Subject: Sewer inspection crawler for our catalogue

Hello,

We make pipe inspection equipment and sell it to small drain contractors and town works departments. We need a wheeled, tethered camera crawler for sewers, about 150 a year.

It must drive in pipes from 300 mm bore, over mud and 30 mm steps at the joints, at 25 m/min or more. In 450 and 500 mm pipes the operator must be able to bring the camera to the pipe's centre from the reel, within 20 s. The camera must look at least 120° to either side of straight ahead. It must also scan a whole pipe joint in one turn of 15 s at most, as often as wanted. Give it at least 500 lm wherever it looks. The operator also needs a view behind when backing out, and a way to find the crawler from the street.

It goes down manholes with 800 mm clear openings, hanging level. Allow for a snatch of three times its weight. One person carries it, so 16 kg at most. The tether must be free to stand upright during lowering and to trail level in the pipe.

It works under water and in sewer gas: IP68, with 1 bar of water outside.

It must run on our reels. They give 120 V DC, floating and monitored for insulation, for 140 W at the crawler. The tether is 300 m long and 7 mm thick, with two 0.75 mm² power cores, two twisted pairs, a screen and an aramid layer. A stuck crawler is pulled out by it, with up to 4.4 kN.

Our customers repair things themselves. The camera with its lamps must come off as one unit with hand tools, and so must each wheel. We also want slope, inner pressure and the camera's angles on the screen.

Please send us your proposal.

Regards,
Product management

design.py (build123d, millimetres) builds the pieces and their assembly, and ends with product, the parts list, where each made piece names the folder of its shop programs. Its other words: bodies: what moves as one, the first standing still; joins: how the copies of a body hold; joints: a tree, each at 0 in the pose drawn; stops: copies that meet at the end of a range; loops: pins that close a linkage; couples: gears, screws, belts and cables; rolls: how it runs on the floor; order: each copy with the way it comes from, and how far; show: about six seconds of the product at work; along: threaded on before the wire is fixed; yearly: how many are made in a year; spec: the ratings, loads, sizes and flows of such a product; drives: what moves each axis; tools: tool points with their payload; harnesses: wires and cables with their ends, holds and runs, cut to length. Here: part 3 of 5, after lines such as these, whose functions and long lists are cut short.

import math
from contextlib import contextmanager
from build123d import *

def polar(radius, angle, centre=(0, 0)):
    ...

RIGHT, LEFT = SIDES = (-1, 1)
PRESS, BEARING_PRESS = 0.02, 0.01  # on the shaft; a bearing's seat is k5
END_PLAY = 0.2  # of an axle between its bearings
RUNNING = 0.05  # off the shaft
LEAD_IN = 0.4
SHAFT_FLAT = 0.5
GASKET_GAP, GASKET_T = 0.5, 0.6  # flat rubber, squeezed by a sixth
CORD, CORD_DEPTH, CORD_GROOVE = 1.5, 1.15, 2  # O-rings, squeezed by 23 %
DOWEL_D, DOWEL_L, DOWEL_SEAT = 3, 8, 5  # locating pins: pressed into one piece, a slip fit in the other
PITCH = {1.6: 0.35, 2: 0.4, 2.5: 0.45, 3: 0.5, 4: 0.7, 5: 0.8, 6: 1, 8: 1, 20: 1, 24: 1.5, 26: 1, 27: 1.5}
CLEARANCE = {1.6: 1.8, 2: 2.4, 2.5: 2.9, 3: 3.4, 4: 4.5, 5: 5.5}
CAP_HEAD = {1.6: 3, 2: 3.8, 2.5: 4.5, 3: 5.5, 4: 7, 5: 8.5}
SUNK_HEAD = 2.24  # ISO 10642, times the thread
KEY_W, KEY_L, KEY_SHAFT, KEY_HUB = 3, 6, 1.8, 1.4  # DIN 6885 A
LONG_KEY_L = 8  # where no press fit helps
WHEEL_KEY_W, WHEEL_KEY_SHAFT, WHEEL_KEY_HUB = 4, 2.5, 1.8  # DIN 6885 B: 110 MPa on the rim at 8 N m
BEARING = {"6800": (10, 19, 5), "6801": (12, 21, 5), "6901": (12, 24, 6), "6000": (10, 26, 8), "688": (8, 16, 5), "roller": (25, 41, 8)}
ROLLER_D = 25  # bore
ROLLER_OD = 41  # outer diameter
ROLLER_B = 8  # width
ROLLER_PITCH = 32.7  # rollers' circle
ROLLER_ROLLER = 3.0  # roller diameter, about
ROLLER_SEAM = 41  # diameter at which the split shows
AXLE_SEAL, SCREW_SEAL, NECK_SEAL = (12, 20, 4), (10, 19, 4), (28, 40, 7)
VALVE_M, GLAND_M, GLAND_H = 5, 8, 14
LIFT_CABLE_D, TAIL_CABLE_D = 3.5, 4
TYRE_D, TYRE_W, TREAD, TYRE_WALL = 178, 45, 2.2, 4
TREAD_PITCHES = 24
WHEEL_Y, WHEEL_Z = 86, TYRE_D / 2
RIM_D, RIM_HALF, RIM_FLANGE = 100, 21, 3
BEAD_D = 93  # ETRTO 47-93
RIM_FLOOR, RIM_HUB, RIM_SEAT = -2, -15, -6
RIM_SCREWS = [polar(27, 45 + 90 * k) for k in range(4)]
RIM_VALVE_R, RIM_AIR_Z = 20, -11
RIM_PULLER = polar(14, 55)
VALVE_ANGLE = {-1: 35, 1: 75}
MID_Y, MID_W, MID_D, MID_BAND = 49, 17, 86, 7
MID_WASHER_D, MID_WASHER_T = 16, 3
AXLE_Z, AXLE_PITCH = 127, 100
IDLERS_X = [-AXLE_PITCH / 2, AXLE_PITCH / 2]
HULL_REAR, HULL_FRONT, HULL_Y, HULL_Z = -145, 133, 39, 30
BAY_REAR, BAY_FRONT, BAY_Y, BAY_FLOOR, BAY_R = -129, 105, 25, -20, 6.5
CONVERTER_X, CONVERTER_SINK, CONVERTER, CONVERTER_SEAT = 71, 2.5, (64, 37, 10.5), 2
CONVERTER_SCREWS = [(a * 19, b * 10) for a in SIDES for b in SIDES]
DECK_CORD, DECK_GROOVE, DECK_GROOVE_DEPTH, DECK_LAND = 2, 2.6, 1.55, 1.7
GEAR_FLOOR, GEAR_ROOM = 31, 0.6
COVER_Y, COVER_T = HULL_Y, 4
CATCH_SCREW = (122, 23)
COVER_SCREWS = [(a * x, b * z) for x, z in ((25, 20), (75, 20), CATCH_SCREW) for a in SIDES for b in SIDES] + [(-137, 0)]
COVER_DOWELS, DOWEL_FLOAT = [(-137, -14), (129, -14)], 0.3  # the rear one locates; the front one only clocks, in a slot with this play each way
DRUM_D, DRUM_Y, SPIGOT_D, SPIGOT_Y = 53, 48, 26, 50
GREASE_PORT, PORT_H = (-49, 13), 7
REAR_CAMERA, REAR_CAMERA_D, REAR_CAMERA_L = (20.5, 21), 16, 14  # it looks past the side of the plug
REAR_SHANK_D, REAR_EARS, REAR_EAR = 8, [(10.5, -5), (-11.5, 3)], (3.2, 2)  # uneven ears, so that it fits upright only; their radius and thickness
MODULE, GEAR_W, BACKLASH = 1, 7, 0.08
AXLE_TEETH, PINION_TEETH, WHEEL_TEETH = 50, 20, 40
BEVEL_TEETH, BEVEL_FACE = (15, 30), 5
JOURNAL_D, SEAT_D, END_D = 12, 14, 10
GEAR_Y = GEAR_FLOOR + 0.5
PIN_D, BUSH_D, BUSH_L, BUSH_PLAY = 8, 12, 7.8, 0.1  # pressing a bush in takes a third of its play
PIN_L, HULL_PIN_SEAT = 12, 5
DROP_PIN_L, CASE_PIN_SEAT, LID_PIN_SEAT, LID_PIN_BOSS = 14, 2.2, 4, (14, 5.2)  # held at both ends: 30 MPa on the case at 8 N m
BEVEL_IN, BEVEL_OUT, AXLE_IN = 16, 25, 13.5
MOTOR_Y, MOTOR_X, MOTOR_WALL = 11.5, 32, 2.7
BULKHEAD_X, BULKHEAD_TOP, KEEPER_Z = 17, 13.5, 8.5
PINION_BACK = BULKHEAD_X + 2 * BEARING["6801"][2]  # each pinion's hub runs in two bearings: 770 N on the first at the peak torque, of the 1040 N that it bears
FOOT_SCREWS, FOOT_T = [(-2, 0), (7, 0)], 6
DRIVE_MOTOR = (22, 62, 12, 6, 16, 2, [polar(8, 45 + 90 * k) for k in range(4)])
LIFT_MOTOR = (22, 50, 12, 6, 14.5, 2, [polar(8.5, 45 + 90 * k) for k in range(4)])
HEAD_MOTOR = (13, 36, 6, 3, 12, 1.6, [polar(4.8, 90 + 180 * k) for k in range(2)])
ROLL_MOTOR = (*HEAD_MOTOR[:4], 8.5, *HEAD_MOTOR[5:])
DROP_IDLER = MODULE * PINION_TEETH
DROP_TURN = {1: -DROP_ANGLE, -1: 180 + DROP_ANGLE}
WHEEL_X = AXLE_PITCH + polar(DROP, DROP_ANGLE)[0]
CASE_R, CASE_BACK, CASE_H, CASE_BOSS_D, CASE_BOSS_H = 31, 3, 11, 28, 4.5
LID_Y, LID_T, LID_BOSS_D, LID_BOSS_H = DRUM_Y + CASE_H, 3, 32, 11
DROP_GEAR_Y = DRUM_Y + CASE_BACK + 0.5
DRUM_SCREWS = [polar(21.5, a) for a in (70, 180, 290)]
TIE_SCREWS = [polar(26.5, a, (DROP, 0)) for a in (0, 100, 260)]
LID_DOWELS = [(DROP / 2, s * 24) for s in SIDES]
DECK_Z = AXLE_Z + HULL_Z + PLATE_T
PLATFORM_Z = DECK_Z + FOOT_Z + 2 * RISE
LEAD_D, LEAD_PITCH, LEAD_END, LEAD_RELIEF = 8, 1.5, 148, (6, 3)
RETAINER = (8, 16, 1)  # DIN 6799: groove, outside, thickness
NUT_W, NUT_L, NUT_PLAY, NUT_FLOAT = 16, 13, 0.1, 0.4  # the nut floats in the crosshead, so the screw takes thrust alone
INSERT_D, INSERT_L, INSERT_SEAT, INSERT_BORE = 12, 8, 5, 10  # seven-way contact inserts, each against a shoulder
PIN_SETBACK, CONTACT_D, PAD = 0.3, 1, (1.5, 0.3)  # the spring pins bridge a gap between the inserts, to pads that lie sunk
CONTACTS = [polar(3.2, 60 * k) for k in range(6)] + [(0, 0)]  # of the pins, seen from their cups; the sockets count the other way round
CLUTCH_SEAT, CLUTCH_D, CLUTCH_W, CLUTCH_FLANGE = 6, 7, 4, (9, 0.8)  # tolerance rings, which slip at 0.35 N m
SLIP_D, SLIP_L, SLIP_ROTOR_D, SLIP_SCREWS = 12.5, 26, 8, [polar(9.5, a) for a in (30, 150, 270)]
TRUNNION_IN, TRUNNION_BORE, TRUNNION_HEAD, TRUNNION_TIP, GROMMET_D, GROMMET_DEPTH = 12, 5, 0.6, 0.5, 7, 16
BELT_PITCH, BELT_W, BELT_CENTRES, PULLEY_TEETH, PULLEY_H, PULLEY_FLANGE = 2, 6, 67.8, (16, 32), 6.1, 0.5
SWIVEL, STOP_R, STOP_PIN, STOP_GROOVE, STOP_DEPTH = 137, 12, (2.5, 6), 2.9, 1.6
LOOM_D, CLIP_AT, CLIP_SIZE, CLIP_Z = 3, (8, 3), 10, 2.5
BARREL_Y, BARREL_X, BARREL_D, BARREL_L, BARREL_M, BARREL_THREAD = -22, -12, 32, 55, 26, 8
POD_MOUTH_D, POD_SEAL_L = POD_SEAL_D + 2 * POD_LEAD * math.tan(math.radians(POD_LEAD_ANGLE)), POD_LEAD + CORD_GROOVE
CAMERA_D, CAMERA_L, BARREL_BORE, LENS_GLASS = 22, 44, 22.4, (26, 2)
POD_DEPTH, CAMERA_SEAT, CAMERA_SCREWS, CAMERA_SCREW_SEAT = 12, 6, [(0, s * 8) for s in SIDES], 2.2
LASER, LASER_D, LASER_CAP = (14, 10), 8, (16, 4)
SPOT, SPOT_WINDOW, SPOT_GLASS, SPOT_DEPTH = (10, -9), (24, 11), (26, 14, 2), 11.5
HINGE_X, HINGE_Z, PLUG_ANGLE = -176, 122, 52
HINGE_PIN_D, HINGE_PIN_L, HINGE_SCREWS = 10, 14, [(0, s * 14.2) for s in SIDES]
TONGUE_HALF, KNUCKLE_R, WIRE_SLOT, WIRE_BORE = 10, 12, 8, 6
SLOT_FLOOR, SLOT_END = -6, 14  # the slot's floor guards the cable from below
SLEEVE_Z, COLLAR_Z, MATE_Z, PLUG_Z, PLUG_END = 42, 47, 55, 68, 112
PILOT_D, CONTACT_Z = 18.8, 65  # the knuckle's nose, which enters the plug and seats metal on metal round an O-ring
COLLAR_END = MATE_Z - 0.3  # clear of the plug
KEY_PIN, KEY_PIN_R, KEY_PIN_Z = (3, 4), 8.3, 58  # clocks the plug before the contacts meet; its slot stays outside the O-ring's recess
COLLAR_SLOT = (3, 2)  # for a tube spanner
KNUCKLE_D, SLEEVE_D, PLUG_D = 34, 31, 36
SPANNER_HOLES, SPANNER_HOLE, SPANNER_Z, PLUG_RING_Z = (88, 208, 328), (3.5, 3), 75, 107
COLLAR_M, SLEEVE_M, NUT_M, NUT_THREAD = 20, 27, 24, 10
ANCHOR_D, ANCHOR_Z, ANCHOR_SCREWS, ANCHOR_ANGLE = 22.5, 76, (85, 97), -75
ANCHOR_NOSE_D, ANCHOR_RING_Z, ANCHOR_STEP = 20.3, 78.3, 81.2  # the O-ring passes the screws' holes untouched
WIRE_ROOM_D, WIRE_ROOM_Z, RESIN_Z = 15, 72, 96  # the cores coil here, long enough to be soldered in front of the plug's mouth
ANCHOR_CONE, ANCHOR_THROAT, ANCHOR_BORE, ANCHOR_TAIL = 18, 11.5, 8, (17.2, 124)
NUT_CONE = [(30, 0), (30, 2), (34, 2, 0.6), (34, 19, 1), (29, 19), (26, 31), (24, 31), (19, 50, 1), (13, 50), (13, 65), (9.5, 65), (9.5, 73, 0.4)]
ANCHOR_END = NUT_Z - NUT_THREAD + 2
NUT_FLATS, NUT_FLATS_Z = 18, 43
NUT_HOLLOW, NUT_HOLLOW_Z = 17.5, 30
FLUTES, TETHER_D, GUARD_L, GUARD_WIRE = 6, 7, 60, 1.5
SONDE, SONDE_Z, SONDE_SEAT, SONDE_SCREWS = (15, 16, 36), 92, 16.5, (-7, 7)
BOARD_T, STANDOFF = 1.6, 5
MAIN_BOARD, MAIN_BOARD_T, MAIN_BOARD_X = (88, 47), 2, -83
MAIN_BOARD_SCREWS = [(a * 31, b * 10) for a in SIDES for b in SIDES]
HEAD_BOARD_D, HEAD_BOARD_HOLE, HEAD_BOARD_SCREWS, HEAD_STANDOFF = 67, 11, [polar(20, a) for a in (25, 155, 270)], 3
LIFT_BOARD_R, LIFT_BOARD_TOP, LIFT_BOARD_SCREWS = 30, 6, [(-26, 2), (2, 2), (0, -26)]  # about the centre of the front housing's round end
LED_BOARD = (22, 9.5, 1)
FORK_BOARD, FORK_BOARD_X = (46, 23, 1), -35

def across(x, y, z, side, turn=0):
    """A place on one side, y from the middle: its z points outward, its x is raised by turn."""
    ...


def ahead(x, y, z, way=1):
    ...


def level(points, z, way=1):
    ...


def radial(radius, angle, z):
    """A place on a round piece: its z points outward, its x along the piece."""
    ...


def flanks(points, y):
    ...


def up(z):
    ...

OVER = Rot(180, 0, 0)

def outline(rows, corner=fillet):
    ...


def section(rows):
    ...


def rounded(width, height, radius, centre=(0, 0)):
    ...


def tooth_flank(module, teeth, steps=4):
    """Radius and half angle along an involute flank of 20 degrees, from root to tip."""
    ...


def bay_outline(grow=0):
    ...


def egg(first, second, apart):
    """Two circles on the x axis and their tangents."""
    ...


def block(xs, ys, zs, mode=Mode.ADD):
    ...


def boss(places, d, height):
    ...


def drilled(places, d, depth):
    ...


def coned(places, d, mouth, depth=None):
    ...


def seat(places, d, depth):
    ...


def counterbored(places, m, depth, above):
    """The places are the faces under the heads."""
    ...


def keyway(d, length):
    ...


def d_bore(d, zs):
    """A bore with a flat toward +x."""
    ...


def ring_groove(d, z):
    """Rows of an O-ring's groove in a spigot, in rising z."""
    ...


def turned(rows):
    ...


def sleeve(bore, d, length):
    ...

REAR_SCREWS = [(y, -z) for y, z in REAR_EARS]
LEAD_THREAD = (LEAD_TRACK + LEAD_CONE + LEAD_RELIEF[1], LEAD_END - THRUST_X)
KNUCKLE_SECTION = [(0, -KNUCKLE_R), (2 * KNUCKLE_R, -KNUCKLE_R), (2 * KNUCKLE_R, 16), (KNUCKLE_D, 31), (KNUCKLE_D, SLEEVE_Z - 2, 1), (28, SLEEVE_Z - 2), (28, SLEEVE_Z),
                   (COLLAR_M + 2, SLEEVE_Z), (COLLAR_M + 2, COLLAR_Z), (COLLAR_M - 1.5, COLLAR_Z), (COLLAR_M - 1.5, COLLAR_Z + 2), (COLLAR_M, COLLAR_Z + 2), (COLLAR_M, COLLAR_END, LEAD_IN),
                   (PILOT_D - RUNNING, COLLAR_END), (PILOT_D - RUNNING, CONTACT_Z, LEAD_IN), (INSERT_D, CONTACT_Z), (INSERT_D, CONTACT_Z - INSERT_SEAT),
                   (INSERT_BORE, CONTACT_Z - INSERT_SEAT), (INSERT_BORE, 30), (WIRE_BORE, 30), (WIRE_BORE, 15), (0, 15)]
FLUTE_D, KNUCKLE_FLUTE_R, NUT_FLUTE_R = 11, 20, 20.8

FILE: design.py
def make_knuckle():
    keyway_r = KEY_PIN[0] / 2 + RUNNING
    with BuildPart() as knuckle:
        revolve(section(KNUCKLE_SECTION), Axis.Z)
        with BuildSketch(Plane.XZ):
            Rectangle(KNUCKLE_D, KNUCKLE_D, align=(Align.MIN, Align.MAX))
            Circle(KNUCKLE_R + 0.5, mode=Mode.SUBTRACT)
        extrude(amount=KNUCKLE_R, both=True, mode=Mode.SUBTRACT)
        for side in SIDES:
            block((-KNUCKLE_D, KNUCKLE_D), (side * TONGUE_HALF, side * KNUCKLE_D), (-KNUCKLE_R, 20), Mode.SUBTRACT)
        block((SLOT_FLOOR, KNUCKLE_D), (-WIRE_SLOT / 2, WIRE_SLOT / 2), (-KNUCKLE_R, SLOT_END), Mode.SUBTRACT)
        drilled([radial(KNUCKLE_D / 2, 0, -KNUCKLE_R)], WIRE_SLOT, KNUCKLE_D)  # lets grit out
        drilled([radial(KNUCKLE_D / 2, 0, SLOT_END)], WIRE_SLOT, KNUCKLE_D / 2 - SLOT_FLOOR)
        drilled(flanks([(0, 0)], TONGUE_HALF), HINGE_PIN_D + 0.1, TONGUE_HALF)
        drilled(level([polar(KNUCKLE_FLUTE_R, k * 360 / FLUTES) for k in range(FLUTES)], SLEEVE_Z), FLUTE_D, 20)
        extrude(radial(KEY_PIN_R - 0.1, 0, KEY_PIN_Z - 0.3) * egg(keyway_r, keyway_r, CONTACT_Z - MATE_Z), PILOT_D, mode=Mode.SUBTRACT)
    return knuckle.part


def make_union_sleeve():
    return turned([(COLLAR_M + 2.2, SLEEVE_Z + 0.2), (SLEEVE_D, SLEEVE_Z + 0.2, 0.6), (SLEEVE_D, PLUG_Z - 0.3, 0.6), (SLEEVE_M, PLUG_Z - 0.3), (SLEEVE_M, MATE_Z - 2),
                   (SLEEVE_M - PITCH[SLEEVE_M], MATE_Z - 2), (SLEEVE_M - PITCH[SLEEVE_M], COLLAR_Z), (COLLAR_M + 2.2, COLLAR_Z)])


COLLAR_SECTION = [(COLLAR_M, COLLAR_Z), (25, COLLAR_Z, 0.3), (25, COLLAR_END, 0.3), (COLLAR_M, COLLAR_END)]


def make_sleeve_collar():
    width, depth = COLLAR_SLOT
    with BuildPart() as collar:
        revolve(section(COLLAR_SECTION), Axis.Z)
        block((-width / 2, width / 2), (-SLEEVE_D, SLEEVE_D), (COLLAR_END - depth, COLLAR_END), Mode.SUBTRACT)
    return collar.part


PLUG_SECTION = [(INSERT_BORE, CONTACT_Z + INSERT_SEAT), (INSERT_D, CONTACT_Z + INSERT_SEAT), (INSERT_D, CONTACT_Z + CORD_DEPTH),
                (INSERT_D + 2 * CORD_GROOVE, CONTACT_Z + CORD_DEPTH), (INSERT_D + 2 * CORD_GROOVE, CONTACT_Z), (PILOT_D, CONTACT_Z),
                (PILOT_D, MATE_Z, LEAD_IN), (SLEEVE_M, MATE_Z, 1), (SLEEVE_M, PLUG_Z - 3), (SLEEVE_M - 2.3, PLUG_Z - 3), (SLEEVE_M - 2.3, PLUG_Z), (PLUG_D, PLUG_Z, 1),
                (PLUG_D, PLUG_RING_Z), (PLUG_D - 1, PLUG_RING_Z), (PLUG_D - 1, PLUG_RING_Z + 2), (PLUG_D, PLUG_RING_Z + 2), (PLUG_D, PLUG_END, 1),
                (NUT_M, PLUG_END), (NUT_M, PLUG_END - NUT_THREAD), (ANCHOR_D, PLUG_END - NUT_THREAD), (ANCHOR_D, ANCHOR_STEP), (ANCHOR_NOSE_D, ANCHOR_STEP, 0.8),
                (ANCHOR_NOSE_D, ANCHOR_Z), (WIRE_ROOM_D, ANCHOR_Z), (WIRE_ROOM_D, WIRE_ROOM_Z), (INSERT_BORE, WIRE_ROOM_Z)]


def make_plug_barrel():
    with BuildPart() as barrel:
        revolve(section(PLUG_SECTION), Axis.Z)
        block((SONDE_SEAT, PLUG_D), (-PLUG_D, PLUG_D), (PLUG_Z, PLUG_END), Mode.SUBTRACT)
        drilled([radial(SONDE_SEAT, 0, SONDE_Z + z) for z in SONDE_SCREWS], 3, SONDE_SEAT)
        drilled([radial(PLUG_D / 2, ANCHOR_ANGLE, z) for z in ANCHOR_SCREWS], 6, PLUG_D / 2)
        drilled([radial(PLUG_D / 2, angle, SPANNER_Z) for angle in SPANNER_HOLES], *SPANNER_HOLE)
        drilled([radial(SLEEVE_M / 2, 0, KEY_PIN_Z)], KEY_PIN[0] - PRESS, SLEEVE_M / 2)
    return barrel.part


POTTED = [(ANCHOR_BORE, ANCHOR_TAIL[1]), (ANCHOR_BORE, RESIN_Z + ANCHOR_CONE), (ANCHOR_THROAT, RESIN_Z + ANCHOR_CONE), (WIRE_ROOM_D, RESIN_Z)]


def make_cable_anchor():
    d, nose, step, (tail, end) = ANCHOR_D - RUNNING, ANCHOR_NOSE_D - RUNNING, ANCHOR_STEP + 0.2, ANCHOR_TAIL
    return turned([(nose, ANCHOR_Z, LEAD_IN), *ring_groove(ANCHOR_NOSE_D, ANCHOR_RING_Z), (nose, step), (d, step, LEAD_IN), (d, ANCHOR_END, 0.6), (tail, ANCHOR_END),
                   (tail, end), *POTTED, (WIRE_ROOM_D, ANCHOR_Z)])


def make_potting():
    """A wedge cast round the tether's splayed aramid fibres, which takes the pull; behind it the resin seals on the jacket."""
    return turned([(TETHER_D, RESIN_Z), (TETHER_D, ANCHOR_TAIL[1]), *POTTED])


NUT_SECTION = [(NUT_HOLLOW, 2 - NUT_THREAD), (NUT_M, 2 - NUT_THREAD, 1), (NUT_M, -2.5), (NUT_M - 2.3, -2.5), (NUT_M - 2.3, 0), *NUT_CONE,
               (TETHER_D + 0.5, NUT_CONE[-1][1]), (TETHER_D + 0.5, NUT_HOLLOW_Z), (NUT_HOLLOW, NUT_HOLLOW_Z)]


def make_cone_nut():
    with BuildPart() as nut:
        revolve(section(NUT_SECTION), Axis.Z)
        drilled(level([polar(NUT_FLUTE_R, k * 360 / FLUTES) for k in range(FLUTES)], 20), FLUTE_D, 20)
        for side in SIDES:
            block((side * NUT_FLATS / 2, side * PLUG_D), (-PLUG_D, PLUG_D), (NUT_FLATS_Z, NUT_CONE[-1][1]), Mode.SUBTRACT)
    return nut.part

# ---- Boards, bare
def make_main_board():
    with BuildPart() as board:
        extrude(rounded(*MAIN_BOARD, 4.5), MAIN_BOARD_T)
        drilled(level(MAIN_BOARD_SCREWS, MAIN_BOARD_T), 2.7, MAIN_BOARD_T)
    return board.part


def make_head_board():
    with BuildPart() as board:
        boss([up(0)], HEAD_BOARD_D, BOARD_T)
        drilled([up(BOARD_T)], HEAD_BOARD_HOLE, BOARD_T)
        drilled(level(HEAD_BOARD_SCREWS, BOARD_T), 2.2, BOARD_T)
    return board.part


def make_lift_board():
    with BuildPart() as board:
        with BuildSketch():
            Circle(LIFT_BOARD_R)
            with Locations((0, LIFT_BOARD_TOP)):
                Rectangle(2 * LIFT_BOARD_R, LIFT_BOARD_R, align=(Align.CENTER, Align.MIN), mode=Mode.SUBTRACT)
        extrude(amount=BOARD_T)
        drilled(level(LIFT_BOARD_SCREWS, BOARD_T), 2.2, BOARD_T)
    return board.part


def make_led_board():
    with BuildPart() as board:
        extrude(rounded(*LED_BOARD[:2], 2), LED_BOARD[2])
    return board.part


def make_fork_board():
    with BuildPart() as board:
        extrude(rounded(*FORK_BOARD[:2], 2), FORK_BOARD[2])
    return board.part


# ---- Bought parts
def make_tyre():
    r = TYRE_W / 2
    centre, bead, bore = TYRE_D / 2 - TREAD - r, RIM_HALF - RIM_FLANGE, BEAD_D - 0.8
    zigzag = [(-5, -3.5), (0, -0.5), (5, -3.5), (5, 0.5), (0, 3.5), (-5, 0.5)]
    chevron = [(-9, -3), (-5, -4), (0, -0.5), (5, -4), (9, -3), (0, 4.5)]
    knob, pip = ([polar(size, 60 * k) for k in range(6)] for size in (3.9, 2.4))
    rows = [(zigzag, 0, 2, 0, TREAD - 0.1)]  # outline, angle from the crown, blocks a pitch, shift, height
    for side in SIDES:
        rows += [([(x, side * y) for x, y in chevron], side * 23, 1, side / 4, TREAD), (knob, side * 48, 2, 0, TREAD), (pip, side * 69, 2, 0.5, 1.2)]
    blocks = []
    for shape, angle, count, shift, height in rows:
        c, s = polar(1, angle)
        foot = Plane((centre + (r - 1.5) * c, 0, (r - 1.5) * s), x_dir=(0, 1, 0), z_dir=(c, 0, s))
        one = extrude(foot * outline(shape), height + 1.5)
        blocks += [Rot(0, 0, (k + shift) * 360 / count / TREAD_PITCHES) * one for k in range(count * TREAD_PITCHES)]
    with BuildPart() as tyre:
        with BuildSketch(Plane.XZ):
            for wall, mode in ((0, Mode.ADD), (TYRE_WALL, Mode.SUBTRACT)):
                with Locations(Pos(centre, 0) * Rot(0, 0, 180)):
                    Circle(r - wall, mode=mode)
                    Rectangle(centre - bore / 2, 2 * (bead - wall), align=(Align.MIN, Align.CENTER), mode=mode)
            Rectangle(bore, TYRE_W, mode=Mode.SUBTRACT)
        revolve(axis=Axis.Z)
        add(blocks)
    return tyre.part


def valve(stem, cap):
    return turned([(0, -5), (VALVE_M, -5, 0.4), (VALVE_M, 0), (7, 0), (7, 1.5), (5, 1.5), (5, stem), *cap])


def make_tyre_valve():
    return valve(18, [(0, 18)])


def make_valve_cap():
    return turned([(5, 0), (8.5, 0, 0.5), (8.5, 10, 2), (0, 10), (0, 6), (5, 6)])


def make_fill_valve():
    return valve(6, [(7.5, 6), (7.5, 11, 0.8), (0, 11)])


def bevel_gear(teeth, mate, hub):
    """A straight bevel gear whose pitch cone has its apex at the origin and opens toward +z."""
    cone, reach = math.atan2(teeth, mate), MODULE * math.hypot(teeth, mate) / 2
    virtual, small = teeth / math.cos(cone), 1 - BEVEL_FACE / reach

    def heel(radius, angle=0):
        rise = radius - MODULE * virtual / 2
        return Vector(*polar(reach * math.sin(cone) + rise * math.cos(cone), angle / math.cos(cone)), reach * math.cos(cone) - rise * math.sin(cone))

    flank = tooth_flank(MODULE, virtual)
    root, under = heel(flank[0][0]), heel(flank[0][0] - 0.8)
    points = [heel(r, -a) for r, a in [(flank[0][0] - 0.3, flank[0][1]), *flank]]
    back = Plane(root, z_dir=heel(MODULE * virtual / 2))
    points = [p * (root.dot(back.z_dir) / p.dot(back.z_dir)) for p in points]
    points += [Vector(p.X, -p.Y, p.Z) for p in reversed(points)]
    tooth = Solid.make_loft([Wire.make_polygon([p * f for p in points]) for f in (small + 0.01, 0.99)], ruled=True)
    with BuildPart() as gear:
        revolve(section([(0, root.Z * small), (2 * root.X * small, root.Z * small), (2 * root.X, root.Z), (2 * under.X, under.Z), *hub(under.Z)]), Axis.Z)
        add([tooth.rotate(Axis.Z, k * 360 / teeth) for k in range(teeth)])
    return gear.part


def make_bevel_pinion():
    hub = JOURNAL_D + BEARING_PRESS
    with BuildPart() as pinion:  # it floats on the motor's shaft, which gives it torque alone
        add(bevel_gear(*BEVEL_TEETH, lambda z: [(SEAT_D, z + 0.5), (SEAT_D, BULKHEAD_X), (hub, BULKHEAD_X), (hub, PINION_BACK, 0.3), (0, PINION_BACK)]))
        d_bore(DRIVE_MOTOR[3] + RUNNING, (0, PINION_BACK))
    return pinion.part


def make_bevel_wheel():
    front, back = BEVEL_IN - MOTOR_Y, BEVEL_OUT - MOTOR_Y
    with BuildPart() as wheel:
        add(bevel_gear(*BEVEL_TEETH[::-1], lambda z: [(0, z)]))
        boss([up(front)], 17, back - front)
        drilled([up(back)], END_D, back)
        keyway(END_D, back)
    return wheel.part


def make_gear_motor(d, length, pilot, shaft, reach, m, screws):
    joint = -0.45 * length  # gearhead in front of it, motor and sensors behind
    with BuildPart() as motor:
        revolve(section([(0, -length), (d, -length, 0.6), (d, joint - 0.5), (d - 0.8, joint - 0.5), (d - 0.8, joint), (d, joint), (d, 0, 0.3), (pilot - RUNNING, 0), (pilot - RUNNING, 1.5),
                         (shaft + 0.2, 1.5), (shaft + 0.2, -5), (0, -5)]), Axis.Z)
        drilled(level(screws, 0), m, 2.5 * m + 0.5)
    return motor.part


def make_motor_shaft(d, length, pilot, shaft, reach, m, screws):
    with BuildPart() as output:
        revolve(section([(0, -5), (shaft, -5), (shaft, reach, 0.3), (0, reach)]), Axis.Z)
        block((shaft / 2 - SHAFT_FLAT, shaft), (-shaft, shaft), (3, reach), Mode.SUBTRACT)
    return output.part


def make_inner_ring(size):
    bore, outer, width = BEARING[size]
    return sleeve(bore, bore + 0.32 * (outer - bore), width)


def make_outer_ring(size):
    bore, outer, width = BEARING[size]
    return sleeve(bore + 0.32 * (outer - bore) + 0.4, outer, width)


def make_roller_outer_ring():
    p, h, c = ROLLER_PITCH / 2, ROLLER_ROLLER * 0.707, ROLLER_B / 2
    with BuildPart() as ring:
        with BuildSketch(Plane.XZ):
            with BuildLine():  # the V is the rollers' track
                Polyline((p + 0.25, 0), (ROLLER_OD / 2, 0), (ROLLER_OD / 2, ROLLER_B), (p + 0.25, ROLLER_B), (p + 0.25, c + h), (p + 0.25 + h, c), (p + 0.25, c - h), close=True)
            make_face()
        revolve(axis=Axis.Z)
        chamfer(ring.edges().filter_by(GeomType.CIRCLE).group_by(SortBy.RADIUS)[-1], ROLLER_B * 0.05)
        with BuildSketch(Plane.XZ):
            with Locations((ROLLER_SEAM / 2, c)):
                Rectangle(0.8, ROLLER_B * 0.04)
        revolve(axis=Axis.Z, mode=Mode.SUBTRACT)
    return ring.part


def make_roller_inner_ring():
    p, h, c = ROLLER_PITCH / 2, ROLLER_ROLLER * 0.707, ROLLER_B / 2
    with BuildPart() as ring:
        with BuildSketch(Plane.XZ):
            with BuildLine():
                Polyline((ROLLER_D / 2, 0), (p - 0.25, 0), (p - 0.25, c - h), (p, c - h), (p + h, c), (p, c + h), (p - 0.25, c + h), (p - 0.25, ROLLER_B), (ROLLER_D / 2, ROLLER_B), close=True)
            make_face()
        revolve(axis=Axis.Z)
        chamfer(ring.edges().filter_by(GeomType.CIRCLE).group_by(SortBy.RADIUS)[0], ROLLER_B * 0.05)
        with BuildSketch(Plane.XZ):
            with Locations((ROLLER_SEAM / 2, c)):
                Rectangle(0.8, ROLLER_B * 0.04)
        revolve(axis=Axis.Z, mode=Mode.SUBTRACT)
    return ring.part


def make_shaft_seal(bore, outer, width):
    """Two lips back to back: the water presses one onto the shaft, the gas the other."""
    wall = (outer - bore) / 4
    half = [(outer, 0), (outer - wall, 0), (outer - wall, 0.38), (bore + 2 * wall, 0.38), (bore + 1.2 * wall, 0.03), (bore, 0.08), (bore, 0.2)]
    return turned([(d, share * width) for d, share in (*half, (bore + wall, 0.5), *((d, 1 - share) for d, share in reversed(half)))])


def make_o_ring(bore, cord=CORD):
    with BuildPart() as ring:
        Torus((bore + cord) / 2, cord / 2)
    return ring.part


def make_cord(line, cord=CORD):
    path = line.wire()
    with BuildPart() as seal:
        with BuildSketch(Plane(path @ 0, z_dir=path % 0)):
            Circle(cord / 2)
        sweep(path=path)
    return seal.part


def make_deck_seal():
    return make_cord(bay_outline(DECK_LAND + DECK_GROOVE / 2), DECK_CORD)


def make_key(length=KEY_L):
    with BuildPart() as key:
        with BuildSketch():
            SlotOverall(length, KEY_W)
        extrude(amount=KEY_W)
    return key.part


def make_square_key(width, length):
    with BuildPart() as key:
        extrude(rounded(length, width, 0.2), width)
    return key.part


def make_dowel(d, length, end=None):
    end = end or d / 10
    return turned([(0, 0), (d, 0, end), (d, length, end), (0, length)])


def make_retainer():
    groove, outside, thickness = RETAINER
    with BuildPart() as ring:
        boss([up(0)], outside, thickness)
        drilled([up(thickness)], groove, thickness)
        extrude(outline([(0, -3.2), (0, 3.2), (-outside / 2, 3.6), (-outside / 2, -3.6)]), thickness, mode=Mode.SUBTRACT)
    return ring.part


def make_clutch_ring():
    with BuildPart() as ring:
        boss([up(0)], CLUTCH_D + PRESS, CLUTCH_W)
        drilled([up(CLUTCH_W)], CLUTCH_SEAT - PRESS, CLUTCH_W)
        block((0, CLUTCH_D), (-0.2, 0.2), (0, CLUTCH_W), Mode.SUBTRACT)
    return ring.part


def make_converter():
    *size, height = CONVERTER
    with BuildPart() as converter:
        extrude(rounded(*size, 2), height)
        counterbored(level(CONVERTER_SCREWS, CONVERTER_SEAT), 2.5, CONVERTER_SEAT, height)
    return converter.part


def make_circlip():
    with BuildPart() as clip:
        boss([Pos(0.4, 0)], 13, 1)
        drilled([up(1)], 9.6, 1)
        block((-END_D, 0), (-0.6, 0.6), (0, 1), Mode.SUBTRACT)
    return clip.part


def make_screw(kind, m, length):
    cone = (SUNK_HEAD - 1) * m / 2
    head = {"Cap": [(m, 0), (CAP_HEAD.get(m), 0), (CAP_HEAD.get(m), m, m / 12), (0, m)],
            "Countersunk": [(m, -cone), (SUNK_HEAD * m, 0), (0, 0)],
            "Button": [(m, 0), (1.9 * m, 0), (1.9 * m, 0.08 * m), (1.72 * m, 0.22 * m), (1.3 * m, 0.43 * m), (0.8 * m, 0.55 * m), (0, 0.55 * m)],
            "Set": [(m, 0), (0, 0)]}[kind]
    with BuildPart() as screw:
        revolve(section([(0, -length), (m, -length, 0.12 * m), *head]), Axis.Z)
        with BuildSketch(Plane.XY.offset(head[-1][1])):
            RegularPolygon({"Cap": 0.4, "Set": 0.25}.get(kind, 0.31) * m, 6, major_radius=False)
        extrude(amount=-0.44 * m, mode=Mode.SUBTRACT)
    return screw.part


def make_gland():
    with BuildPart() as gland:
        revolve(section([(0, -4), (GLAND_M, -4), (GLAND_M, 0), (10, 0), (10, GLAND_H, 1.5), (0, GLAND_H)]), Axis.Z)
        with BuildSketch(Plane.XY, Plane.XY.offset(7)):
            RegularPolygon(5.5, 6, major_radius=False)
        extrude(amount=4)
        drilled([up(GLAND_H)], LIFT_CABLE_D, GLAND_H + 4)
    return gland.part


def make_wire_seal():
    return sleeve(4, WIRE_BORE, 8)


def make_grommet():
    return sleeve(LOOM_D, GROMMET_D + 0.4, 3)


def make_cable_clip():
    with BuildPart() as clip:
        extrude(rounded(CLIP_SIZE, CLIP_SIZE, 1.5), 1)
        boss([ahead(-2, 0, CLIP_Z)], LOOM_D + 1.6, 4)
        drilled([ahead(2, 0, CLIP_Z)], LOOM_D, 4)
    return clip.part


def insert_body(face):
    """The socket's face lies on z = 0; the solder cups are at the top."""
    boss([up(face)], INSERT_D - RUNNING, INSERT_SEAT - face)
    boss([up(face)], INSERT_BORE - 0.5, INSERT_L - face)


def make_socket_insert():
    with BuildPart() as insert:
        insert_body(0)
        drilled(level(CONTACTS, 0, -1), *PAD)
    return insert.part


def make_pin_insert():
    """Its spring pins stand as the pads press them in."""
    with BuildPart() as insert:
        insert_body(PIN_SETBACK)
        boss(level(CONTACTS, PIN_SETBACK, -1), CONTACT_D, PIN_SETBACK + PAD[1])
    return insert.part


def make_slip_ring():
    with BuildPart() as stator:
        boss([up(0)], SLIP_D, SLIP_L)
        boss([OVER], 24, 2)
        drilled([up(SLIP_L)], SLIP_ROTOR_D + 0.1, 6)
        drilled(level(SLIP_SCREWS, 0), CLEARANCE[2], 2)
    return stator.part


def make_slip_ring_rotor():
    return turned([(0, SLIP_L - 6), (SLIP_ROTOR_D - RUNNING, SLIP_L - 6), (SLIP_ROTOR_D - RUNNING, SLIP_L + 6, LEAD_IN), (0, SLIP_L + 6)])


def pulley_radius(teeth):
    return teeth * BELT_PITCH / (2 * math.pi) - 0.25  # GT2: the belt's cords run 0.25 above the tips


def toothed_drum(teeth):
    r = pulley_radius(teeth)
    boss([up(0)], 2 * r, PULLEY_H)
    drilled(level([polar(r - 0.2, k * 360 / teeth) for k in range(teeth)], PULLEY_H), 1.1, PULLEY_H)


def make_motor_pulley():
    with BuildPart() as pulley:
        toothed_drum(PULLEY_TEETH[0])
        boss([up(-PULLEY_FLANGE), up(PULLEY_H)], 2 * pulley_radius(PULLEY_TEETH[0]) + 2.5, PULLEY_FLANGE)
        d_bore(HEAD_MOTOR[3], (-PULLEY_FLANGE, PULLEY_H + PULLEY_FLANGE))
    return pulley.part


def make_swivel_pulley():
    with BuildPart() as pulley:
        toothed_drum(PULLEY_TEETH[1])
        seat([OVER], CLUTCH_D, PULLEY_H)
    return pulley.part


def make_belt():
    small, large = map(pulley_radius, PULLEY_TEETH)
    with BuildPart() as belt:
        extrude(egg(small + 0.7, large + 0.7, BELT_CENTRES) - egg(small, large, BELT_CENTRES), BELT_W)
    return belt.part


def make_glass(length, width, thickness):
    with BuildPart() as glass:
        extrude(rounded(length, width, 2.5), thickness)
    return glass.part


def make_lens_glass():
    d, t = LENS_GLASS
    return turned([(0, 0), (d, 0), (d, t, 0.2), (0, t)])


def make_camera():
    with BuildPart() as camera:
        revolve(section([(0, -CAMERA_L), (CAMERA_D, -CAMERA_L, 0.5), (CAMERA_D, 0, 0.5), (16, 0), (16, 1.5), (13, 1.5), (9, 0), (0, 0.8)]), Axis.Z)
        drilled(level(CAMERA_SCREWS, -CAMERA_L, -1), 2, 5)
    return camera.part


def make_spot_lamp():
    height = SPOT_DEPTH - SPOT_GLASS[2] - 0.5
    with BuildPart() as lamp:
        extrude(rounded(SPOT_WINDOW[0] - 0.4, SPOT_WINDOW[1] - 0.4, 2.2), height)
        coned(level([(x, 0) for x in (-7.5, 0, 7.5)], height), 3, 7)
    return lamp.part


def make_rear_camera():
    radius, thickness = REAR_EAR
    with BuildPart() as camera:
        revolve(section([(0, -REAR_CAMERA_L), (REAR_SHANK_D, -REAR_CAMERA_L, 0.5), (REAR_SHANK_D, 0), (REAR_CAMERA_D, 0), (REAR_CAMERA_D, 7, 0.6), (6, 7), (5, 6.5), (0, 6.5)]), Axis.Z)
        for x, y in REAR_SCREWS:
            extrude(Rot(0, 0, math.degrees(math.atan2(y, x))) * egg(REAR_CAMERA_D / 2 - 1, radius, math.hypot(x, y)), thickness, dir=(0, 0, 1))
        drilled(level(REAR_SCREWS, thickness), CLEARANCE[2.5], thickness)
        coned(level([polar(5.2, 60 * k) for k in range(6)], 7), 1.5, 3)  # its ring of LEDs
    return camera.part


def make_laser():
    d, height = LASER_CAP
    return turned([(0, -16), (LASER_D, -16, 0.5), (LASER_D, 0), (d, 0), (d, height, 1), (3, height), (3, height - 1), (0, height - 1)])


def make_sonde():
    height, width, length = SONDE
    with BuildPart() as sonde:
        extrude(rounded(length, width, 2), height)
        chamfer(sonde.edges().group_by(Axis.Z)[-1], 1.5)
        counterbored(level([(x, 0) for x in SONDE_SCREWS], 6), 3, 6, height)
    return sonde.part


def make_bend_spring():
    # Close wound, each turn a ring
    bore, turns = NUT_CONE[-1][0] - 0.1, round(GUARD_L / GUARD_WIRE)
    coil = [(bore + GUARD_WIRE * rise, GUARD_WIRE * (k + z)) for k in range(turns) for rise, z in ((1.2, 0), (2, 0.3), (2, 0.7))]
    return turned([(bore, 0), *coil, (coil[0][0], GUARD_L), (bore, GUARD_L)])


# ---- List of pieces
ALUMINIUM, STAINLESS, BRONZE = "aluminium 6061-T6", "stainless steel 304", "phosphor bronze"
MADE = {
    (ALUMINIUM, "dark grey anodised aluminium"): ["Hull", "Right gear cover", "Left gear cover"],
    (ALUMINIUM, "anodised aluminium"): ["Motor bulkhead", "Drop case", "Drop lid", "Rim", "Rim ring", "Tail block", "Cable elbow", "Front bar", "Top block", "Upper housing", "End cap",
                                        "Motor mount", "Front housing", "Socket lid", "Lamp housing", "Window frame", "Lamp cap", "Roll case", "Fork", "Arm cover", "Capsule",
                                        "Capsule back", "Tie plate", "Thrust sleeve", "Crosshead", "Camera mount", "Conduit"],
    ("aluminium 7075-T6", "nickel"): ["Middle hub"],
    (STAINLESS, "stainless steel"): ["Hook", "Deck", "Right rail", "Left rail", "Outer link", "Inner link", "Right side plate", "Left side plate", "Hood",
                                     "Roof", "Deck catch", "Motor plate"],
    ("stainless steel 316", "stainless steel"): ["End axle", "Middle axle", "Wheel axle", "Hub washer", "Foot rod", "Lead screw", "Neck", "Drive trunnion",
                                                 "Hollow trunnion", "Lens barrel", "Knuckle", "Plug barrel", "Cone nut"],
    ("case-hardening steel 16MnCr5", "steel"): ["Axle gear", "Idler gear", "Drop pinion", "Drop idler", "Wheel gear"],
    (BRONZE, "bronze"): ["Idler bush", "Middle post", "Middle cap", "Slide bush", "Top pin", "Foot guide", "Sleeve collar", "Roll gear"],
    (BRONZE, "nickel"): ["Base bush", "Union sleeve"],
    ("brass C360", "nickel"): ["Clevis"],
    ("brass C360", "brass"): ["Cable anchor"],
    ("stainless steel 303", "stainless steel"): ["Roll pinion", "Clutch hub"],
    ("acetal (POM)", "black plastic"): ["Lead nut"],
    ("rubber NBR", "black rubber"): ["Elbow gasket", "End cap gasket", "Socket gasket", "Arm gasket", "Capsule gasket"],
    ("rubber NBR", "#0f72c8 rubber"): ["Middle tyre"],
    ("FR4", "green"): ["Main board", "Lift board", "Head board", "Fork board"],
    ("FR4", "white"): ["LED board"],
}
pieces = {name: {"folder": name.lower().replace(" ", "_"), "material": material, "finish": finish} for (material, finish), names in MADE.items() for name in names}


def thread(male, d, start, end, at=(0, 0), pitch=None):
    return {"male": male, "d": d, "pitch": pitch or PITCH[d], "from": [*at, start], "to": [*at, end]}


def buy(name, what, material, finish, grams, *threads):
    pieces[name] = {"bought": what, "material": material, "finish": finish, "grams": grams, **({"threads": list(threads)} if threads else {})}


pieces["Knuckle"]["threads"] = [thread(True, COLLAR_M, COLLAR_Z + 2, COLLAR_END)]
pieces["Sleeve collar"]["threads"] = [thread(False, COLLAR_M, COLLAR_Z, COLLAR_END)]
pieces["Union sleeve"]["threads"] = [thread(False, SLEEVE_M, MATE_Z - 2, PLUG_Z)]
pieces["Plug barrel"]["threads"] = [thread(True, SLEEVE_M, MATE_Z, PLUG_Z - 3), thread(False, NUT_M, PLUG_END - NUT_THREAD, PLUG_END)]
pieces["Cone nut"]["threads"] = [thread(True, NUT_M, 2 - NUT_THREAD, -2.5)]
pieces["Lens barrel"]["threads"] = [thread(True, BARREL_M, -BARREL_THREAD, -POD_SEAL_L)]
pieces["Capsule"]["threads"] = [{**thread(False, BARREL_M, 0, 0), "from": [BARREL_X - POD_SEAL_L, BARREL_Y, 0], "to": [BARREL_X - BARREL_THREAD - 2, BARREL_Y, 0]}]
pieces["Lead screw"]["threads"] = [thread(True, LEAD_D, *LEAD_THREAD, pitch=LEAD_PITCH)]
pieces["Lead nut"]["threads"] = [{**thread(False, LEAD_D, 0, 0, pitch=LEAD_PITCH), "from": [-NUT_L / 2, 0, 0], "to": [NUT_L / 2, 0, 0]}]

MOTORS = {
    "Drive": (DRIVE_MOTOR, "brushless planetary gear motor 22 mm, 42 V 45 W, 50:1, 222 rpm, 1.3 N m, 3 N m peak, Hall sensors", 160),
    "Lift": (LIFT_MOTOR, "planetary gear motor 22 mm, 12 V 13 W, 64:1, 131 rpm, 0.6 N m, 1.15 N m peak, encoder", 105),
    "Roll": (ROLL_MOTOR, "planetary gear motor 13 mm, 12 V 1 W, 700:1, 15 rpm, 0.25 N m, 0.4 N m peak, encoder", 28),
    "Swivel": (HEAD_MOTOR, "planetary gear motor 13 mm, 12 V 1 W, 1000:1, 10 rpm, 0.2 N m, encoder", 28),
}
for name, (size, what, grams) in MOTORS.items():
    buy(f"{name} motor", what, "steel", "blackened steel", grams, *(thread(False, size[5], 0, -2.5 * size[5], at) for at in size[6]))
    buy(f"{name} motor shaft", what, "steel", "steel", round(size[3] ** 2 * (size[4] + 5) / 160, 1))
for size in ("6800", "6801", "6901", "6000", "688"):
    pieces[f"Bearing {size} outer"], pieces[f"Bearing {size} inner"] = ({"bought": f"BEARING {size}"} for _ in range(2))
for ring, grams in (("outer", 29), ("inner", 21)):
    buy(f"Bearing roller {ring}", "crossed roller bearing 25 x 41 x 8, split outer ring, 3.83 kN", "bearing steel", "ground steel", grams)
for name, size in (("Axle seal", AXLE_SEAL), ("Lead screw seal", SCREW_SEAL), ("Neck seal", NECK_SEAL)):
    buy(name, "double-acting rotary shaft seal {} x {} x {}, 2 bar either way, nbr".format(*size), "rubber NBR", "black rubber", round(size[1] * size[2] / 35, 1))
for bore in (6.5, 8, 9.5, 10, 12, 14, 18, 24, 26, 27, 67):
    pieces[f"O-ring {bore}"] = {"bought": f"ORING {bore}x{CORD}"}
pieces["Dowel"] = {"bought": f"ISO2338 {PIN_D}x{PIN_L}"}
for name, size in (("Hinge pin", (HINGE_PIN_D, HINGE_PIN_L)), ("Locating pin", (DOWEL_D, DOWEL_L)), ("Stop pin", STOP_PIN), ("Key pin", KEY_PIN)):
    pieces[name] = {"bought": "ISO2338 {}x{}".format(*size), "material": "stainless steel", "finish": "stainless steel"}
for name, m in (("Washer", 5), ("Hook washer", 4)):
    pieces[name] = {"bought": f"ISO7089 M{m}", "material": "stainless steel", "finish": "stainless steel"}
pieces["Retainer"] = {"bought": f"DIN6799 {RETAINER[0]}", "flexible": True}
buy("Idler pin", "hardened and ground bearing roller 8 x 14", "bearing steel", "ground steel", 5.5)
buy("Tyre", "pneumatic knobby tyre 7 x 1.75, 178 x 45, tubeless", "rubber NR", "black rubber", 250)
buy("Tyre valve", "screw-in tyre valve M5, with cap", "brass", "brass", 4, thread(True, VALVE_M, 0, -5), thread(True, VALVE_M, 11, 18))
buy("Valve cap", "screw-in tyre valve M5, with cap", "PP", "black plastic", 0.4, thread(False, VALVE_M, 0, 6))
buy("Fill valve", "gas fill valve M5, with sealing cap", "stainless steel", "stainless steel", 3, thread(True, VALVE_M, 0, -5))
buy("Bevel pinion", "hardened bevel pinion, module 1, 15 teeth, ground hub 12, D bore 6", "steel", "steel", 11)
buy("Bevel wheel", "hardened bevel wheel, module 1, 30 teeth", "steel", "steel", 20)
buy("Key", "parallel key DIN6885 A 3 x 3 x 6, steel C45", "steel C45", "steel", 0.4)
buy("Long key", "parallel key DIN6885 A 3 x 3 x 8, stainless steel", "stainless steel", "stainless steel", 0.5)
buy("Pinion key", "parallel key DIN6885 B 3 x 3 x 6, steel C45", "steel C45", "steel", 0.4)
buy("Wheel key", "parallel key DIN6885 B 4 x 4 x 8, stainless steel", "stainless steel", "stainless steel", 1)
buy("Circlip", "shaft circlip DIN 471 10 x 1, groove 9.6 x 1.1", "spring steel", "blackened steel", 0.4)
pieces["Circlip"]["flexible"] = True
buy("Clutch ring", "tolerance ring 6 x 7 x 4, torque limiter, slips at 0.35 N m", "stainless steel", "stainless steel", 0.1)
buy("Deck seal", "O-ring 190 x 2, nbr", "rubber NBR", "black rubber", 2.3)
buy("Cover seal", "O-ring 200 x 1.5, nbr", "rubber NBR", "black rubber", 1.4)
buy("Lid seal", "O-ring 68 x 1.5, nbr", "rubber NBR", "black rubber", 0.5)
buy("Potting", "epoxy potting resin, poured", "epoxy resin", "black plastic", 1.5)
buy("Rotor sleeve", "soft rubber sleeve 8 x 11 x 5", "rubber NBR", "black rubber", 0.3)
buy("Gland", "brass cable gland M8 x 1, cable 3 to 5 mm, IP68", "brass", "nickel", 6, thread(True, GLAND_M, 0, -4))
buy("Wire seal", "rubber feed-through 4 x 6 x 8, potted", "rubber NBR", "black rubber", 0.2)
buy("Grommet", "rubber wire grommet 3 x 7 x 3", "rubber NBR", "black rubber", 0.2)
buy("Cable clip", "self-adhesive cable clip 10 x 10, for 3 mm", "PA6", "white plastic", 0.2)
buy("Socket insert", "sealed 7-way socket insert 12 mm, 250 V 5 A", "PBT-GF30", "black plastic", 3)
buy("Pin insert", "sealed 7-way spring pin insert 12 mm, 250 V 5 A", "PBT-GF30", "black plastic", 3)
buy("Slip ring", "capsule slip ring 12.5 mm, 18 circuits, 1.5 A", "PBT-GF30", "black plastic", 8)
buy("Slip ring rotor", "capsule slip ring 12.5 mm, 18 circuits, 1.5 A", "PBT-GF30", "black plastic", 1.5)
buy("Motor pulley", "timing pulley GT2, 16 teeth, flanged, D bore 3", "aluminium", "aluminium", 1.3)
buy("Swivel pulley", "timing pulley GT2, 32 teeth, bore 7", "aluminium", "aluminium", 4.2)
buy("Swivel belt", "timing belt GT2, 184 x 6", "rubber CR", "black rubber", 1.4)
buy("Magnet", "neodymium magnet 3 x 2, epoxy coated", "neodymium", "black paint", 0.1)
buy("Roll sensor", "Hall switch in a 4 x 10 sleeve, 3.3 V, with leads", "PBT-GF30", "black plastic", 0.3)
buy("Converter", "isolated DC-DC converter, 60 to 160 V in, 42 V 150 W out, with fuse, filter, surge clamp and leads", "aluminium", "black paint", 62)
buy("Spot lamp", "LED lamp module with driver and 60 degree lenses, 12 V 6 W, 650 lm", "aluminium", "white plastic", 4)
buy("Lamp glass", "toughened glass 31 x 14 x 2", "glass", "clear", 2.2)
buy("Red lamp glass", "toughened red glass 31 x 14 x 2", "glass", "#c0506a glass", 2.2)
buy("Spot glass", "toughened glass 26 x 14 x 2", "glass", "clear", 1.8)
buy("Lens glass", "sapphire window 26 x 2", "glass", "clear", 4.2)
buy("Camera", "zoom camera module 22 x 44, 12 V 1 W, composite video, serial control of zoom and focus", "aluminium and glass", "black paint", 32,
    *(thread(False, 2, -CAMERA_L, 5 - CAMERA_L, at) for at in CAMERA_SCREWS))
buy("Rear camera", "sealed flange camera 16 mm with LED ring, 12 V 2 W, composite video", "stainless steel", "stainless steel", 13)
buy("Laser", "sealed line laser module 8 mm, 3.3 V 0.1 W, class 2, with red cap", "aluminium", "#d81e46 plastic", 5)
buy("Sonde", "sealed locating transmitter 33 kHz, with its own cell", "PA6", "black plastic", 16)
buy("Bend spring", "cable bend protection coil 12.5 x 60", "stainless steel", "stainless steel", 19)
buy("Board spacer", "spacer sleeve 2.7 x 5 x 5", "PA6", "white plastic", 0.1)
buy("Head board spacer", "spacer sleeve 2.2 x 4 x 3", "PA6", "white plastic", 0.1)

# ---- Order of assembly: each call places copies, gives them to a body and notes the step
places, bodies, joins, joints, couples, drives = {}, {"hull": []}, [], [], [], []
benches = [[]]
X, Y, Z, BACK, DOWN = (1, 0, 0), (0, 1, 0), (0, 0, 1), (-1, 0, 0), (0, 0, -1)


def point(place, x=0, y=0, z=0):
    return [round(v, 3) for v in (place * Pos(x, y, z)).position]


def heading(place, x=0, y=0, z=1):
    return [round(v, 5) + 0 for v in (place * Pos(x, y, z)).position - place.position]


def copy(piece, body, place):
    places.setdefault(piece, []).append(place)
    bodies.setdefault(body, []).append(f"{piece}-{len(places[piece])}")
    return bodies[body][-1]


def step(names, way, travel=40):
    move = {"path": way} if isinstance(way[0], (list, tuple)) else {"from": list(way), "travel": travel}
    benches[-1].append({"put": names, **(move if benches[-1] else {})})


def fit(piece, body, place, way=None, travel=40, **held):
    """One copy, which comes in along its own z if no way is given; held: a join and the copy it is made with."""
    name = copy(piece, body, place)
    step([name], way or heading(place), travel)
    joins.extend([name, other, how] for how, other in held.items())
    return name


def screws(kind, m, length, body, spots, reach=1, sealing=False):
    """All go in with a medium thread locker. sealing: the hole leads into a housing."""
    piece = f"{kind}{' sealing' * sealing} screw M{m}x{length}"
    standard = {"Cap": "ISO4762", "Countersunk": "ISO10642", "Button": "ISO7380", "Set": "ISO4026"}[kind]
    pieces[piece] = {"bought": f"{standard} M{m}x{length}", "material": "stainless steel", "finish": "stainless steel"}
    if sealing:
        buy(piece, f"{kind.lower()} sealing screw M{m} x {length}, O-ring under the head", "stainless steel", "stainless steel", round(m * m * (length + m) / 160, 1),
            thread(True, m, -0.6 * m * (kind == "Countersunk"), -length))
    ways = {}
    for spot in spots:
        ways.setdefault(tuple(heading(spot)), []).append(copy(piece, body, spot))
    for way, names in ways.items():
        step(names, way, length + reach)


def on(place, spots):
    return [place * spot for spot in spots]


# Outer rings are pressed into M7 seats; those of the bevel pinions and wheel axles slide into H7. Inner rings are a light press fit, k5, and lip seals
# have their oversize as sold: these are drawn at the nominal size and listed as pressed
def bearing(size, fixed, turning, place, housing, way=None):
    """housing: the copy that the outer ring is pressed into, if any."""
    rings = [copy(f"Bearing {size} outer", fixed, place), copy(f"Bearing {size} inner", turning, place)]
    step(rings, way or heading(place), 90)
    if housing:
        joins.append([rings[0], housing, "press"])
    return rings[1]


def gear_motor(name, fixed, turning, place, flat=0):
    parts = [copy(f"{name} motor", fixed, place), copy(f"{name} motor shaft", turning, place * Rot(0, 0, flat))]
    step(parts, heading(place, z=-1), 70)
    return parts


def seal(piece, body, face):
    """A flat gasket on this face."""
    return fit(piece, body, face * up((GASKET_GAP - GASKET_T) / 2))


def dowels(body, faces, seated_in):
    for face in faces:
        fit("Locating pin", body, face * up(-DOWEL_SEAT), travel=10, press=seated_in)


@contextmanager
def aside(name, way, travel=60):
    benches.append([])
    yield
    steps = benches.pop()
    benches[-1].append({"group": name, "steps": steps})
    step([f"@{name}"], way, travel)


def hinge(name, parent, at, axis, moves=None, **more):
    joints.append({"name": name, "type": "hinge", "on": parent, "moves": moves or name, "at": list(at), "axis": list(axis), **more})


def geared(follower, driver, ratio, *between):
    couples.append({"follows": follower, "drive": driver, "ratio": ratio, "between": list(between)})


def meshing(turn, teeth, toward, mate):
    """Where a tooth of the mate stands, if it lies toward that angle from a gear with a tooth at turn."""
    return toward + 180 + (180 - (turn - toward) * teeth) / mate


def key(body, axle, d, z, piece="Key", depth=KEY_SHAFT):
    return fit(piece, body, axle * radial(d / 2 - depth, 0, z), travel=5)


def geared_axle(piece, gear, body, place, bearings=()):
    """bearings: size, place along the axle and end of those that are pressed on first, up to their shoulders."""
    with aside(body, heading(place)):
        axle = fit(piece, body, place)
        key(body, place, SEAT_D, (GEAR_W + 1) / 2)
        wheel = fit(gear, body, place * up(0.5), press=axle)
        for size, z, end in bearings:
            joins.append([bearing(size, "hull", body, place * up(z), None, heading(place, z=end)), axle, "press"])
    hinge(body, "hull", point(place), Y)
    return axle, wheel


HAND, END = {RIGHT: "right", LEFT: "left"}, {-1: "rear", 0: "middle", 1: "front"}
HULL, DECK, PLATFORM = up(AXLE_Z), up(DECK_Z), up(PLATFORM_Z)
KEYS_UP = 90


def fit_gear_train(side):
    hand, out = HAND[side], (0, side, 0)
    axles, gears = {}, {}
    for end in END:
        body, place = f"{hand} {END[end]} axle", across(end * AXLE_PITCH, GEAR_FLOOR, AXLE_Z, side, KEYS_UP)
        ring = bearing("6801", "hull", body, place * up(-BEARING["6801"][2]), "Hull-1")
        axles[end], gears[end] = geared_axle("End axle" if end else "Middle axle", "Axle gear", body, place)
        joins.append([ring, axles[end], "press"])
        if not end:
            key(body, place, END_D, (BEVEL_IN + BEVEL_OUT) / 2 - GEAR_FLOOR, "Long key")
            fit("Bevel wheel", body, place * up(MOTOR_Y - GEAR_FLOOR), [[0, -12 * side, 0], [0, 0, 60]])
            fit("Circlip", body, place * up(BEVEL_IN - 1 - GEAR_FLOOR), [[0, -5 * side, 0], [0, 0, 60]], snap=axles[end])
    for end, x in zip(SIDES, IDLERS_X):
        body, place = f"{hand} {END[end]} idler", across(x, GEAR_Y, AXLE_Z, side)
        fit("Dowel", "hull", across(x, GEAR_FLOOR - HULL_PIN_SEAT, AXLE_Z, side), press="Hull-1")
        with aside(body, out):
            idler = fit("Idler gear", body, place)
            fit("Idler bush", body, place * up((GEAR_W - BUSH_L) / 2), press=idler)
        hinge(body, "hull", point(place), Y)
        fore, aft = max(end, 0), min(end, 0)  # each side's train is counted from its front wheel
        geared(body, f"{hand} {END[fore]} axle", -1, idler, gears[fore])
        geared(f"{hand} {END[aft]} axle", body, -1, gears[aft], idler)
    face = lambda spots, y: [across(x, y, AXLE_Z + z, side) for x, z in spots]
    dowels("hull", face(COVER_DOWELS, HULL_Y), "Hull-1")
    with aside(f"{hand} gear cover", out):
        cover = fit(f"{hand.title()} gear cover", "hull", across(0, COVER_Y, AXLE_Z, side))
        for end in END:
            place = across(end * AXLE_PITCH, COVER_Y, AXLE_Z, side)
            joins.append([bearing("6801", "hull", f"{hand} {END[end]} axle", place, cover, (0, -side, 0)), axles[end], "press"])
            fit("Axle seal", "hull", place * up(SPIGOT_Y - COVER_Y - AXLE_SEAL[2]), press=cover)
        fit("Cover seal", "hull", across(0, COVER_Y + CORD_DEPTH / 2, AXLE_Z, side), (0, -side, 0))
    screws("Countersunk", 3, 10, "hull", face([spot for spot in COVER_SCREWS if spot != CATCH_SCREW], COVER_Y + COVER_T))
    screws("Button", 5, 6, "hull", face([GREASE_PORT], COVER_Y + PORT_H), sealing=True)
    return axles

def fit_drop_gear(side, end, axle):
    name, out, toward = f"{HAND[side]} {END[end]}", (0, side, 0), DROP_TURN[end]
    place, shaft = across(end * AXLE_PITCH, DRUM_Y, AXLE_Z, side, toward), across(end * AXLE_PITCH, DROP_GEAR_Y, AXLE_Z, side, KEYS_UP)
    idler_turn = meshing(KEYS_UP, PINION_TEETH, toward, PINION_TEETH)
    wheel_turn = VALVE_ANGLE[end] + (meshing(idler_turn, PINION_TEETH, toward, WHEEL_TEETH) - VALVE_ANGLE[end]) % (360 / WHEEL_TEETH)
    idler, wheel = f"{name} drop idler", f"{name} wheel"
    x, z = polar(DROP_IDLER, toward, (end * AXLE_PITCH, AXLE_Z))
    hub = lambda y: across(end * WHEEL_X, y, WHEEL_Z, side, wheel_turn)

    key(f"{name} axle", shaft, END_D, GEAR_W / 2, "Pinion key")
    fit("O-ring 26", "hull", place * up(CORD_DEPTH / 2))
    with aside(f"{name} drop case", out):
        case = fit("Drop case", "hull", place)
        fit("Idler pin", "hull", across(x, DRUM_Y + CASE_BACK - CASE_PIN_SEAT, z, side), press=case)
        dowels("hull", on(place, level(LID_DOWELS, CASE_H)), case)
    pinion = fit("Drop pinion", f"{name} axle", shaft)
    fit("Circlip", f"{name} axle", shaft * up(GEAR_W + 0.1), snap=axle)
    with aside(idler, out):
        middle = fit("Drop idler", idler, across(x, DROP_GEAR_Y, z, side, idler_turn))
        fit("Idler bush", idler, across(x, DROP_GEAR_Y + (GEAR_W - BUSH_L) / 2, z, side), press=middle)
    hinge(idler, "hull", (x, side * DROP_GEAR_Y, z), Y)
    _, last = geared_axle("Wheel axle", "Wheel gear", wheel, hub(DRUM_Y + CASE_BACK), [("6801", -BEARING["6801"][2], -1), ("6901", CASE_H - CASE_BACK - END_PLAY, 1)])
    if END[end] == "front":
        geared(idler, wheel, -WHEEL_TEETH / PINION_TEETH, middle, last)
        geared(f"{name} axle", idler, -1, pinion, middle)
    else:
        geared(idler, f"{name} axle", -1, middle, pinion)
        geared(wheel, idler, -PINION_TEETH / WHEEL_TEETH, last, middle)
    with aside(f"{name} drop lid", out):
        lid = fit("Drop lid", "hull", place * up(LID_Y - DRUM_Y))
        fit("Axle seal", "hull", hub(LID_Y + LID_BOSS_H - AXLE_SEAL[2]), press=lid)
        fit("Lid seal", "hull", place * up(CASE_H + CORD_DEPTH / 2), (0, -side, 0))
    screws("Countersunk", 3, 18, "hull", on(place, level(DRUM_SCREWS + TIE_SCREWS, LID_Y + LID_T - DRUM_Y)))

    centre = hub(WHEEL_Y)
    key(wheel, centre, JOURNAL_D, RIM_SEAT - LONG_KEY_L / 2, "Wheel key", WHEEL_KEY_SHAFT)
    with aside(f"{name} tyre", out):
        rim = fit("Rim", wheel, centre)
        fit("Tyre", wheel, centre, (0, -side, 0), 60, press=rim)
        ring = centre * up(RIM_FLANGE - RIM_HALF) * OVER
        fit("Rim ring", wheel, ring)
        screws("Countersunk", 4, 10, wheel, on(ring, level(RIM_SCREWS, RIM_FLANGE)))
        stem = centre * Pos(RIM_VALVE_R, 0, RIM_FLOOR)
        step([copy("Tyre valve", wheel, stem), copy("Valve cap", wheel, stem * up(12))], out)
        screws("Button", 4, 6, wheel, on(centre, level([RIM_PULLER], RIM_FLOOR)))
    screws("Button", 5, 12, wheel, [centre * up(RIM_FLOOR)])


def fit_middle_wheel(side):
    body, place = f"{HAND[side]} middle axle", across(0, MID_Y, AXLE_Z, side, KEYS_UP)
    key(body, place, END_D, (DROP_GEAR_Y - MID_Y + MID_W - 0.5) / 2, "Long key")
    with aside(f"{HAND[side]} middle wheel", heading(place)):
        hub = fit("Middle hub", body, place)
        fit("Middle tyre", body, place, heading(place, z=-1), overmould=hub)
    fit("Hub washer", body, place * up(MID_W))
    screws("Countersunk", 4, 12, body, [place * up(MID_W + MID_WASHER_T)])


CONVERTER_AT = HULL * Pos(CONVERTER_X, 0, BAY_FLOOR - CONVERTER_SINK)


def fit_drive_motors():
    fit("Converter", "hull", CONVERTER_AT, travel=60)  # the hull is its heat sink
    screws("Cap", 2.5, 6, "hull", on(CONVERTER_AT, level(CONVERTER_SCREWS, CONVERTER_SEAT)))
    with aside("drive motors", [[5.5, 0, 0], [0, 0, 70]]):
        fit("Motor bulkhead", "hull", HULL)
        for number, side in enumerate(SIDES, 1):
            body, axle, face = f"{HAND[side]} motor", f"{HAND[side]} middle axle", ahead(MOTOR_X, side * MOTOR_Y, AXLE_Z, -1)
            flat = 0 if side == LEFT else 180
            parts = gear_motor("Drive", "hull", body, face, flat)
            screws("Cap", 2, 6, "hull", on(face, level(DRIVE_MOTOR[6], MOTOR_WALL)), 15)
            apex = ahead(0, side * MOTOR_Y, AXLE_Z) * Rot(0, 0, flat)
            with aside(f"{HAND[side]} pinion", BACK, 20):
                pinion = fit("Bevel pinion", body, apex)
                for x in (BULKHEAD_X, PINION_BACK - BEARING["6801"][2]):
                    joins.append([bearing("6801", "hull", body, apex * up(x), None), pinion, "press"])
            hinge(body, "hull", point(face), X)
            geared(body, axle, -side * BEVEL_TEETH[1] / BEVEL_TEETH[0], pinion, f"Bevel wheel-{number}")
            # 2:1 bevels to this axle, 2:1 more to the large wheels: 3.2 N m a side and 31 m/min
            drives.append({"joint": f"{HAND[side]} front wheel", "by": parts, "rated": 3.2, "peak": 8, "speed": 333})
        keeper = HULL * ahead(BULKHEAD_X, 0, KEEPER_Z, -1)
        fit("Washer", "hull", keeper)
        screws("Button", 5, 12, "hull", [keeper * up(1)])
    screws("Cap", 3, 12, "hull", on(HULL, level(FOOT_SCREWS, BAY_FLOOR + FOOT_T)), 50)


HINGE = Pos(HINGE_X, 0, HINGE_Z)
PLUG = HINGE * Rot(0, PLUG_ANGLE - 90, 0)
MAIN_BOARD_AT = HULL * Pos(MAIN_BOARD_X, 0, BAY_FLOOR + STANDOFF)
